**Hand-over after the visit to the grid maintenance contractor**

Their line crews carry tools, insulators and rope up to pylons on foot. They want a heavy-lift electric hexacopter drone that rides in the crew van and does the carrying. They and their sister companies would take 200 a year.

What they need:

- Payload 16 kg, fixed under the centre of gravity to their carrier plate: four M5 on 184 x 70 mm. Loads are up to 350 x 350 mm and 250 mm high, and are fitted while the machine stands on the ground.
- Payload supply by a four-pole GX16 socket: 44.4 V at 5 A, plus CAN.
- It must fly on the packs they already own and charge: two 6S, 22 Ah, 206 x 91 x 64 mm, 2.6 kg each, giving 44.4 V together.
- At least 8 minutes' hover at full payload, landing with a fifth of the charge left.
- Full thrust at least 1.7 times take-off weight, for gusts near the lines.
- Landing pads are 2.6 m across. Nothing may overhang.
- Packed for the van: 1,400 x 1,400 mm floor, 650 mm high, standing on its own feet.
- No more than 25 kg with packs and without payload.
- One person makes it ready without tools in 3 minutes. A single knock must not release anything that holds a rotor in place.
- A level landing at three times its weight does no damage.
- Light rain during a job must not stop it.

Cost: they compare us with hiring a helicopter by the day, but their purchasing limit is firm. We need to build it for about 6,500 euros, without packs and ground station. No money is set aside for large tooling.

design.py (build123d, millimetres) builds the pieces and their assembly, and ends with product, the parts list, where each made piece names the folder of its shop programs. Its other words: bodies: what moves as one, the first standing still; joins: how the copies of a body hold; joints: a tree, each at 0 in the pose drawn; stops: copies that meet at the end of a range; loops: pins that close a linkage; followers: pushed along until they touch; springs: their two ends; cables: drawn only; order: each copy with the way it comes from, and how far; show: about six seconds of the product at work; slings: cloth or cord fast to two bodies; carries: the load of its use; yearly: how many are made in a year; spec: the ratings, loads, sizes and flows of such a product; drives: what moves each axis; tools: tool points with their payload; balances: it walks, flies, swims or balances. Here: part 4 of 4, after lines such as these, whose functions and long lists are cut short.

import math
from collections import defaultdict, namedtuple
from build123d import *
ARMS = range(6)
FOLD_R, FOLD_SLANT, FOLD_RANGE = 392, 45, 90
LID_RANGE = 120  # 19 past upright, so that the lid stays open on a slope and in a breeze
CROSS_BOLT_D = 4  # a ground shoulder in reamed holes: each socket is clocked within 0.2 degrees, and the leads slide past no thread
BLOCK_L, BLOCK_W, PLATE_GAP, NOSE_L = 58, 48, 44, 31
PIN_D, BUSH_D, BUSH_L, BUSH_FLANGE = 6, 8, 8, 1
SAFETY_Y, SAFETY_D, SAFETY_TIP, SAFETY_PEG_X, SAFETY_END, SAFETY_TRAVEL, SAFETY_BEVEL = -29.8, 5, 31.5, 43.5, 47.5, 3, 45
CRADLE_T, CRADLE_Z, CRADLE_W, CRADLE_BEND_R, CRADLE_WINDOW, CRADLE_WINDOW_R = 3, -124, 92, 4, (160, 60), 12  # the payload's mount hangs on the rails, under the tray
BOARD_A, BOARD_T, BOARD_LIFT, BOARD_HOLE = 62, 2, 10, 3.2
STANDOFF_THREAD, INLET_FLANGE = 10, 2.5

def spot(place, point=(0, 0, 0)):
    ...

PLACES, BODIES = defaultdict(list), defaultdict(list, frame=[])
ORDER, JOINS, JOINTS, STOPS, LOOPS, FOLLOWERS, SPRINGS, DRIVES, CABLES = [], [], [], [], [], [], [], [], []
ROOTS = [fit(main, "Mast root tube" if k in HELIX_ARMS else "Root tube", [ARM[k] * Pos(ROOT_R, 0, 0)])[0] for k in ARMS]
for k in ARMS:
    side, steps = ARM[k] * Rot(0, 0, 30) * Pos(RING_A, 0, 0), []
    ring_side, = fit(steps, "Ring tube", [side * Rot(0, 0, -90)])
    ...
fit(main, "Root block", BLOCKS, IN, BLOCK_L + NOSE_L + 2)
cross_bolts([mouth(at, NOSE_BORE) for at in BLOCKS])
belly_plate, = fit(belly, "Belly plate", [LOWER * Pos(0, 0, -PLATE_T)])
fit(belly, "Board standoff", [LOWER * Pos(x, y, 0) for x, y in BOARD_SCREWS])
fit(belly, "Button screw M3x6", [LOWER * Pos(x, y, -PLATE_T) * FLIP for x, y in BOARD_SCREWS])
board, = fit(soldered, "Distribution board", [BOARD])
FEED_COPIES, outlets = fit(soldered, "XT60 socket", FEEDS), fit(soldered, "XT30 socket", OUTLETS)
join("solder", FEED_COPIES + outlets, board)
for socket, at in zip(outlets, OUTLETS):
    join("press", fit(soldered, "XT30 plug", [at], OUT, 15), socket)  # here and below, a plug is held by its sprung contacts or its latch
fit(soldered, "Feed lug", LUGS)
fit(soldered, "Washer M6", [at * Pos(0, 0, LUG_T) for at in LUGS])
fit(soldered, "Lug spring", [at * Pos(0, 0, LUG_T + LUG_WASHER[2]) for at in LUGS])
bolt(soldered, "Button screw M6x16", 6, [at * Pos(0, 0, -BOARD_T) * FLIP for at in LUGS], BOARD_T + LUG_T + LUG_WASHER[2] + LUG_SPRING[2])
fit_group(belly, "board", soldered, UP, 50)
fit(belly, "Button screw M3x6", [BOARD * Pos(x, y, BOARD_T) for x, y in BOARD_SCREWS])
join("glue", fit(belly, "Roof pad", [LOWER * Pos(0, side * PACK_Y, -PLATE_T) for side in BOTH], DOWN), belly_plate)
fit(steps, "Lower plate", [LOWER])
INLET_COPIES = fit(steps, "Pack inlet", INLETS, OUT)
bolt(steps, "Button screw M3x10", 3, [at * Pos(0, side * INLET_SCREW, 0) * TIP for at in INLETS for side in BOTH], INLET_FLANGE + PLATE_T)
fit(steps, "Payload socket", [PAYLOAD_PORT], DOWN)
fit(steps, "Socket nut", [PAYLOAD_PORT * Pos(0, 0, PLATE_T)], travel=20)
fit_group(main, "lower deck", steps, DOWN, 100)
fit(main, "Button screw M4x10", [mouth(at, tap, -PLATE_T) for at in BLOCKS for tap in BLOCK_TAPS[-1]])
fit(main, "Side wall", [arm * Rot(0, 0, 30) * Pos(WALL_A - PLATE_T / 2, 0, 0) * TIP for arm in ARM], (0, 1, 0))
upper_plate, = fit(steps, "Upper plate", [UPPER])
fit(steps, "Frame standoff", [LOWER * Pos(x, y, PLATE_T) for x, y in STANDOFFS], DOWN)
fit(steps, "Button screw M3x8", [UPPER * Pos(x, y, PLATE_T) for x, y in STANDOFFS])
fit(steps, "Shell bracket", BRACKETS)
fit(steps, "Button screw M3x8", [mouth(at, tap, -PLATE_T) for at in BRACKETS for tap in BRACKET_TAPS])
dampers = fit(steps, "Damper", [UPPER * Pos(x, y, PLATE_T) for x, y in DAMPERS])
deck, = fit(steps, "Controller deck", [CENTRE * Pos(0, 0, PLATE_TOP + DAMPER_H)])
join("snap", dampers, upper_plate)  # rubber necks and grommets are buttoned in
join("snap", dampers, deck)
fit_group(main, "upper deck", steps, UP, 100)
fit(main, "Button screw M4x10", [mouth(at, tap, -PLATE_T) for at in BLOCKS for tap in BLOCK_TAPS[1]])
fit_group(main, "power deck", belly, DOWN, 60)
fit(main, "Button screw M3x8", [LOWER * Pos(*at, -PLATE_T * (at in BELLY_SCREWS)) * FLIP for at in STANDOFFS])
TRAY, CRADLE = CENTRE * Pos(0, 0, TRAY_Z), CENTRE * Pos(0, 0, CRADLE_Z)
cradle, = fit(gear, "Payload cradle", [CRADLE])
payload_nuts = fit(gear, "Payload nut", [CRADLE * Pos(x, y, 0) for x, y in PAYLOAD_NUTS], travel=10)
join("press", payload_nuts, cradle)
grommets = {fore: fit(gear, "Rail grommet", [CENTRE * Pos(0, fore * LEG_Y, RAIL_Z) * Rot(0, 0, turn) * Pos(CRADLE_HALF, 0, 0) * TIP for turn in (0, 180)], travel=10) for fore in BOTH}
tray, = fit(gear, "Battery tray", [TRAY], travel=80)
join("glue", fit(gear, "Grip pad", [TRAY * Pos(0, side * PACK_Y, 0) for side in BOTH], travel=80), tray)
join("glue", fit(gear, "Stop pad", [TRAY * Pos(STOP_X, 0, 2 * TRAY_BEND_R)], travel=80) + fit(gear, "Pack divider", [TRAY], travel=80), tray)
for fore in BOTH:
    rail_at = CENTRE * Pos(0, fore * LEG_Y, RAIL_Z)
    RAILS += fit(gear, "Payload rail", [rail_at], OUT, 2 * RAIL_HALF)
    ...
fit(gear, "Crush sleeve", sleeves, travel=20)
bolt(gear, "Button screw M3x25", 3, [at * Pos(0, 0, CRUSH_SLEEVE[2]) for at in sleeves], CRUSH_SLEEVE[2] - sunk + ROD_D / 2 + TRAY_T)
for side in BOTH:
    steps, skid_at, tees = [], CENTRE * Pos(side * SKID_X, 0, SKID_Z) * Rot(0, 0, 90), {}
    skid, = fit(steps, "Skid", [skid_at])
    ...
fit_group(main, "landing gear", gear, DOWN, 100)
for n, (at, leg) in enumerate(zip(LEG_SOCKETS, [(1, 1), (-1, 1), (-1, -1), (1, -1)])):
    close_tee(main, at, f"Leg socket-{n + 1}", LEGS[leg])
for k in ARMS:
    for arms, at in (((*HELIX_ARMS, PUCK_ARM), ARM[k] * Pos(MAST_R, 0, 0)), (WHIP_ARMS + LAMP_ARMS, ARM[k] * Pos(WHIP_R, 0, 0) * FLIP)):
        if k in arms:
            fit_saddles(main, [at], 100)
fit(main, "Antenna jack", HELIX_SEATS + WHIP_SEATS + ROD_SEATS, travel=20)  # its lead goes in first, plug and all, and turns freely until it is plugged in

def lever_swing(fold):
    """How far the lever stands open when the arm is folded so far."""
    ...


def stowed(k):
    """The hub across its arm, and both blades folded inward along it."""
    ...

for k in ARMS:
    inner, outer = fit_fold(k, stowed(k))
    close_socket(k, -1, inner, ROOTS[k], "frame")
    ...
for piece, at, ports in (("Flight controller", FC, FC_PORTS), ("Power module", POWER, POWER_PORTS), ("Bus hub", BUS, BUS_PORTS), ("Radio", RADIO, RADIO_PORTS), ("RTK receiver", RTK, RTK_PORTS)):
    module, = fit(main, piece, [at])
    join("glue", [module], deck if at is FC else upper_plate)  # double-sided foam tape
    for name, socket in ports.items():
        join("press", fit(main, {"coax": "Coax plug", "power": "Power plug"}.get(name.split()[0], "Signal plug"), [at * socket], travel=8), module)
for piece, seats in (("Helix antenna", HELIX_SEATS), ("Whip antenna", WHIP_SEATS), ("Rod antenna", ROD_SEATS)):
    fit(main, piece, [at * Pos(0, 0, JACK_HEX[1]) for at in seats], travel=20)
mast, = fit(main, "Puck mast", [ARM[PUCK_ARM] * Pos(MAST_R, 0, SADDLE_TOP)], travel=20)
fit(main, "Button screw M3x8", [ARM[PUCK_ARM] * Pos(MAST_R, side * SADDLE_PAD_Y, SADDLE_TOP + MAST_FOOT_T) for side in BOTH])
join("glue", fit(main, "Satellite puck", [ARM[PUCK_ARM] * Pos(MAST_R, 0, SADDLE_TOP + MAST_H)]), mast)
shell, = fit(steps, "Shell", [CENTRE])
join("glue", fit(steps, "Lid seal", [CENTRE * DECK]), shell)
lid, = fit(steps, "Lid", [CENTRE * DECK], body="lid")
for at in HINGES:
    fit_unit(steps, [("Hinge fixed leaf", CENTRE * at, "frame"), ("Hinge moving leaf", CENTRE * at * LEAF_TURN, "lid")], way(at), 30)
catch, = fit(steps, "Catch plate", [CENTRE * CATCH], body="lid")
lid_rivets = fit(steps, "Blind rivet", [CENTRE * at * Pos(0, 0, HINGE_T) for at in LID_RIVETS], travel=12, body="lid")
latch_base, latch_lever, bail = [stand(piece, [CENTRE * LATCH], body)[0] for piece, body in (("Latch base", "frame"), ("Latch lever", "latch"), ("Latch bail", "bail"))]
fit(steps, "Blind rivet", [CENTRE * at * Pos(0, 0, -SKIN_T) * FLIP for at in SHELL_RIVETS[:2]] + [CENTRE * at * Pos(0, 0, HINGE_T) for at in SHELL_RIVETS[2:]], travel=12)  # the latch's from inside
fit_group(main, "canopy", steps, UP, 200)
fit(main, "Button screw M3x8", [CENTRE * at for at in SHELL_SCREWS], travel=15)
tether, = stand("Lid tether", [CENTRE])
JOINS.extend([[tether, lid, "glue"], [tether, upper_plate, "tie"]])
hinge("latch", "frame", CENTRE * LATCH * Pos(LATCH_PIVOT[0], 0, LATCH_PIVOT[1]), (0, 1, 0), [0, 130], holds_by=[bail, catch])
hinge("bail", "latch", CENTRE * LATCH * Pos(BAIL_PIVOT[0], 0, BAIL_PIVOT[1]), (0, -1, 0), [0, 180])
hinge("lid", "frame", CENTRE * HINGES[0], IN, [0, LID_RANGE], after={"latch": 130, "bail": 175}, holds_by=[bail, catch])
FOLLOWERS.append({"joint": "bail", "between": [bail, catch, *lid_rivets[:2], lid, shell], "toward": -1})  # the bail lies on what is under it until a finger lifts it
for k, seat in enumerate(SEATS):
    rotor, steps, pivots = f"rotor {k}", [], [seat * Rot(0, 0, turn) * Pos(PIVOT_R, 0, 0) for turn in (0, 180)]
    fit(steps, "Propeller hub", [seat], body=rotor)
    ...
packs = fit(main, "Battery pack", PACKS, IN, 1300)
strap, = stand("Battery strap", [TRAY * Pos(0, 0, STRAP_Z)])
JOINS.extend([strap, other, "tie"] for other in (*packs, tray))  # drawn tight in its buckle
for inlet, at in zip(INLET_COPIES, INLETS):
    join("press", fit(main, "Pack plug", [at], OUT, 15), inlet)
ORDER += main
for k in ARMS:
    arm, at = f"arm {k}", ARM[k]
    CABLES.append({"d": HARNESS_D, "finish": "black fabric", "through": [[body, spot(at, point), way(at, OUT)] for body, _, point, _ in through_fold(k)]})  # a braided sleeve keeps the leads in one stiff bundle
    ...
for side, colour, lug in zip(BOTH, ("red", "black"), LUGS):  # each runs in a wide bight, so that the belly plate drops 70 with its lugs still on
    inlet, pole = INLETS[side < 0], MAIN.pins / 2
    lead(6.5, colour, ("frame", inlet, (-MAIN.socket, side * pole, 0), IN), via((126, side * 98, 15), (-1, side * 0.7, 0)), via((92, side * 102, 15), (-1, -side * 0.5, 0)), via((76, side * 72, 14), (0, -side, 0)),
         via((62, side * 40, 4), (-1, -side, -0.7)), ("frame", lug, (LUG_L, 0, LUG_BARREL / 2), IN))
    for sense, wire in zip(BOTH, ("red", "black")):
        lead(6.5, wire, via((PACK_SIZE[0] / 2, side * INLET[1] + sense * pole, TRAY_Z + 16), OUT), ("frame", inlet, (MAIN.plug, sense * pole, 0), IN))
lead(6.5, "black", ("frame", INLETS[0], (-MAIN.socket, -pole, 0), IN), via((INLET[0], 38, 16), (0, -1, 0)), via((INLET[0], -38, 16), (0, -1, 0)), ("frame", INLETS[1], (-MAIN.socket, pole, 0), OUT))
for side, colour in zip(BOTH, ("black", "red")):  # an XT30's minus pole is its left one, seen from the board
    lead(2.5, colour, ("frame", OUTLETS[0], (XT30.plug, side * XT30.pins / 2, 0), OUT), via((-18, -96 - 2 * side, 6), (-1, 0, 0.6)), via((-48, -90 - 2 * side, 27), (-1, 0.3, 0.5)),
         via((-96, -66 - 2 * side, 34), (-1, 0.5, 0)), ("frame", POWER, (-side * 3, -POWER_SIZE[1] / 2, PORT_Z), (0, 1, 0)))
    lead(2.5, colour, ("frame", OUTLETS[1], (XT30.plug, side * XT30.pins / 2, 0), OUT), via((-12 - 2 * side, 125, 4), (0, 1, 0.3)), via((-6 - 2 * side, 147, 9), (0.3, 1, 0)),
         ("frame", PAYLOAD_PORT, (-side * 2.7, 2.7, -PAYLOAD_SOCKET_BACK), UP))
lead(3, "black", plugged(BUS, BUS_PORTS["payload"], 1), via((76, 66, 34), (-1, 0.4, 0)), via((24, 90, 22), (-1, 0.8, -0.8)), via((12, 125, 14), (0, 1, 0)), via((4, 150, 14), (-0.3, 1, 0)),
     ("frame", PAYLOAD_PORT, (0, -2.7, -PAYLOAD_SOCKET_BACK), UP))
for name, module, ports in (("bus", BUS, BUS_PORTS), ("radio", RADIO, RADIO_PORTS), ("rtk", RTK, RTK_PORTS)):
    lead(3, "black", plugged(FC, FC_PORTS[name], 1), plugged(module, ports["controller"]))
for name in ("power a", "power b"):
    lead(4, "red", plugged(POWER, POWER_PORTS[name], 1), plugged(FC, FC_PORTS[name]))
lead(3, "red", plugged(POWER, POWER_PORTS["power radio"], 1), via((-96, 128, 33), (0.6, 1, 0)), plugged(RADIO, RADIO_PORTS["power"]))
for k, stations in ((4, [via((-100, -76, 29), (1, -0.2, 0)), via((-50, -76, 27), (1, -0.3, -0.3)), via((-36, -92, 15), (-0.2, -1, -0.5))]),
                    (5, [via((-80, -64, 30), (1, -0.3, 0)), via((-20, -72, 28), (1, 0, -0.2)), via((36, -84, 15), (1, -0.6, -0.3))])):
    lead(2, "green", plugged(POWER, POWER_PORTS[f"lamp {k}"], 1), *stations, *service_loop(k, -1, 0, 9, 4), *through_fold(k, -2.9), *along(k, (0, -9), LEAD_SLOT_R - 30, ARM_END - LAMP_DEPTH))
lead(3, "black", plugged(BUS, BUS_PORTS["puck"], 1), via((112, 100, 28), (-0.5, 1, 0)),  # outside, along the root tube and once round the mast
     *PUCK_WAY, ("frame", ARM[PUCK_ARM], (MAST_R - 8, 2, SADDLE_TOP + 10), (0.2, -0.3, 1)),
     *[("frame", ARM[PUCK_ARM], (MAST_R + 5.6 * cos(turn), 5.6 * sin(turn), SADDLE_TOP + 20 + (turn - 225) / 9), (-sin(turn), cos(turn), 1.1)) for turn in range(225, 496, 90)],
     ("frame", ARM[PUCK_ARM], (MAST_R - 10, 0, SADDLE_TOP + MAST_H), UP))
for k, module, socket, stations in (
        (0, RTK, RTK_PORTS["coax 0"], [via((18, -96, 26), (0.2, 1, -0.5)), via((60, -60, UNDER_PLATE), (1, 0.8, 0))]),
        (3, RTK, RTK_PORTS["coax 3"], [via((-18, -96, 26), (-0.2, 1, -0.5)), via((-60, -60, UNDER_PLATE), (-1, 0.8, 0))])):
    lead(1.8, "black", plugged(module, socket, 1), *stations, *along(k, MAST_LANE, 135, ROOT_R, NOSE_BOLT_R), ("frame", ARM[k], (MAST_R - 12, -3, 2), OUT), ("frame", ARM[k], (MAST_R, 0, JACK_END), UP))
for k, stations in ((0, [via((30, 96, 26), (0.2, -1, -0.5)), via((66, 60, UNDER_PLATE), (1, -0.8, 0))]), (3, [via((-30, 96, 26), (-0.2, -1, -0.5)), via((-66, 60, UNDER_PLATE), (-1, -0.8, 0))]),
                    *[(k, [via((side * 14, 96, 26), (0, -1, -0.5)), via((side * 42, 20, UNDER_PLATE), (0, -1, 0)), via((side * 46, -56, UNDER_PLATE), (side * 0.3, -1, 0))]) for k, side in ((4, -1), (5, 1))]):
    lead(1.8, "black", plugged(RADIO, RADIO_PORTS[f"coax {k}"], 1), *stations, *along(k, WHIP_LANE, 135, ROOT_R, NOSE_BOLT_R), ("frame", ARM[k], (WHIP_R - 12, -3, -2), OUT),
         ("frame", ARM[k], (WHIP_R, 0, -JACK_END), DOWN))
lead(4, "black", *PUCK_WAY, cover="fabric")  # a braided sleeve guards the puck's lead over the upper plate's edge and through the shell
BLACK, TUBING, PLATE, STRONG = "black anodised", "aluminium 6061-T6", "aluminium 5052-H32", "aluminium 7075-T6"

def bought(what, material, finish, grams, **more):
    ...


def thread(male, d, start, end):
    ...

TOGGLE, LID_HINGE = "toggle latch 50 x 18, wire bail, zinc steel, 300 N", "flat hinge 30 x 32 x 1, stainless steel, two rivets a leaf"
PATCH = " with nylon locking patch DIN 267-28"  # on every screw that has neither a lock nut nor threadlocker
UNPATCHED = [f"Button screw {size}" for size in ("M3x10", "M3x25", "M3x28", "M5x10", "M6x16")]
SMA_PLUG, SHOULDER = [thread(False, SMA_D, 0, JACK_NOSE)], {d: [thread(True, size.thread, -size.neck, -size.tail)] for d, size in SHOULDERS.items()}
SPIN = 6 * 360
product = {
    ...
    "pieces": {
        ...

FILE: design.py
        "Hinge moving leaf": bought(LID_HINGE, "stainless steel", "stainless steel", 4.5),
        "Blind rivet": bought("sealed blind rivet 3 x 8, closed end, dome, aluminium, grip 2 to 3.5", "aluminium AlMg3.5", "aluminium", 0.3, set=True),
        "Frame standoff": bought("round standoff M3 x 44, female-female", "aluminium", BLACK, 3, threads=[thread(False, 3, 0, STANDOFF_THREAD), thread(False, 3, PLATE_GAP, PLATE_GAP - STANDOFF_THREAD)]),
        "Board standoff": bought("aluminium round spacer M3 x 10, threaded, outside 6", "aluminium", "aluminium", 0.61, threads=[thread(False, 3, 0, BOARD_LIFT)]),
        "Hinge bush": bought("flanged bronze bush 6 x 8 x 8, flange 12, run dry", "bronze CuSn8", "bronze", 2.1),
        "Lock spring": bought("disc springs DIN 2093 A, 8 x 4.2 x 0.4, four sets of three, 5.6 free, 540 N at 5.1", "spring steel", "blackened spring steel", 1.4),
        "Hinge spring": bought("disc springs DIN 2093 A, 12.5 x 6.2 x 0.7, three sets of two, 5.1 free, 1200 N at 4.5", "spring steel", "blackened spring steel", 3.1),
        "Lug spring": bought("conical spring washer M6, narrow, 6.4 x 12 x 1.4, 1.7 free, 3900 N at 1.55", "spring steel", "blackened spring steel", 0.9),
        "Lock screw": {"bought": "ISO4026 M10x8" + PATCH},
        "Safety peg": {"bought": "ISO2338 3x10"},
        "Payload nut": {"bought": "CLINCH M5"},
        "Lid tether": bought("coiled polyester cord 2 mm with bonding pad, 600 N", "polyester cord", "black fabric", 3, flexible=True),
        "Crush sleeve": bought("aluminium round spacer M3 x 15, plain, outside 6", "aluminium", "aluminium", 0.82),
        "Wave washer": {"bought": "DIN137 M6"},
        "Hinge pin": bought("shoulder screw 6 x 35, M5, ISO 7379, 12.9, zinc flake ISO 10683", "alloy steel 12.9", "zinc flake", 11.5, threads=SHOULDER[PIN_D]),
        "Blade pivot": bought("shoulder screw 6 x 16, M5, ISO 7379, 12.9", "alloy steel 12.9", "blackened steel", 7.3, threads=SHOULDER[PIN_D]),
        "Lever pin": {"bought": "ISO2338 4x14"},
        "Mount dowel": {"bought": "ISO2338 4x8"},
        "E-clip": {"bought": "DIN6799 3.2"},
        "Circlip": bought("bore circlip DIN 472 28 x 1.2, groove 29.4 x 1.3", "spring steel", "blackened spring steel", 1.8),
        "Blade washer": bought("friction washer 6.4 x 20 x 1, nylon", "PA6", "white plastic", 0.3),
        "Shaft washer": bought("large or penny washer ISO7093 M5, 15 x 1, zinc steel", "zinc steel", "zinc steel", 1.2),
        "Washer M6": {"bought": "ISO7089 M6"},
        "Washer M5": {"bought": "ISO7089 M5"},
        "Washer M3": {"bought": "ISO7089 M3"},
        "Cross bolt": bought("shoulder screw 4 x 40, M3, stainless A2", "stainless steel", "stainless steel", 5.1, threads=SHOULDER[CROSS_BOLT_D]),
        "Saddle screw": {"bought": "ISO7380 M3x5" + PATCH, "finish": "stainless steel"},
        **{name: {"bought": f"{standard} {name.split()[-1]}" + PATCH * ("screw" in kind and name not in UNPATCHED), "finish": finish} for name in PLACES
           for kind, standard, finish in (("Button screw", "ISO7380", "blackened steel"), ("Cap screw", "ISO4762", "blackened steel"), ("Lock nut", "ISO10511", "zinc steel")) if name.startswith(kind)},
    },
    "bodies": dict(BODIES),
    "joins": JOINS,
    "joints": JOINTS,
    "stops": STOPS,
    "loops": LOOPS,
    "followers": FOLLOWERS,
    "springs": SPRINGS,
    "slings": [[tether, "frame", "lid"]],  # the open lid's stop
    "drives": DRIVES,
    "tools": [{"on": cradle, "at": spot(CRADLE, (0, 0, -CRADLE_T)), "payload_kg": 16}],  # the middle of the cradle's four nuts
    "balances": True,
    # Rails
    #   44.4 V, 110 A in hover, up to 190 A at rated torque and 300 A for seconds: two 6S packs in series, each with its own short-circuit protection, by 150 A anti-spark plugs (the isolator), 8 AWG leads and bolted lugs, to the distribution board
    #   44.4 V, 49 A peak, six times: a 60 A fuse, an XT60 outlet and 12 AWG leads through root tube, fold and arm to an 80 A controller, which is set to draw no more; three 12 AWG phases, 54 A peak, by an MR60 plug to the stator
    #   44.4 V, 5 A fuse: an XT30 outlet to the payload's socket
    #   44.4 V, 2 A fuse: an XT30 outlet to the power module
    #   12 V 3 A: power module to the radio and its fan, 0.9 A
    #   5 V 3 A, twice: two regulators, each by its own six-pole lead (two contacts a pole, and sensing) to a power input of the flight controller; either carries the 0.9 A of controller, RTK receiver, bus hub and puck
    #   5 V, limited to 0.5 A, twice: a third regulator to each lamp, so that a lead pinched in a fold takes nothing else down
    # Signals: a throttle and telemetry lead from the flight controller to each speed controller, which reports its current; CAN from the bus hub to the puck and the payload's socket;
    #   coaxial leads from the radio to four antenna jacks, and from the RTK receiver to two
    # No brakes or encoders. No stop button: the radio's kill switch cuts all six throttles, and a controller stops when its signal is lost
    "cables": CABLES,
    "order": ORDER,
    "show": [{"light": True, "move": {f"rotor {k}": SPIN + stowed(k)[f"rotor {k}"] for k in ARMS}, "seconds": 3},
             {"move": {name: angle for k in ARMS for name, angle in stowed(k).items() if name.startswith("blade")}, "seconds": 0.8},
             {"move": {f"safety {k}": SAFETY_TRAVEL for k in ARMS}, "seconds": 0.2},
             {"move": {f"lever {k}": lever_swing(FOLD_RANGE) for k in ARMS}, "seconds": 1.2},
             {"move": {"latch": 130}, "seconds": 0.3},
             {"move": {"bail": 175}, "seconds": 0.2},
             {"move": {"lid": LID_RANGE}, "seconds": 0.8}],
    "carries": [{"on": payload_nuts, "newtons": 160}],
    "spec": {"grams": 19400, "volts": 44.4},
}
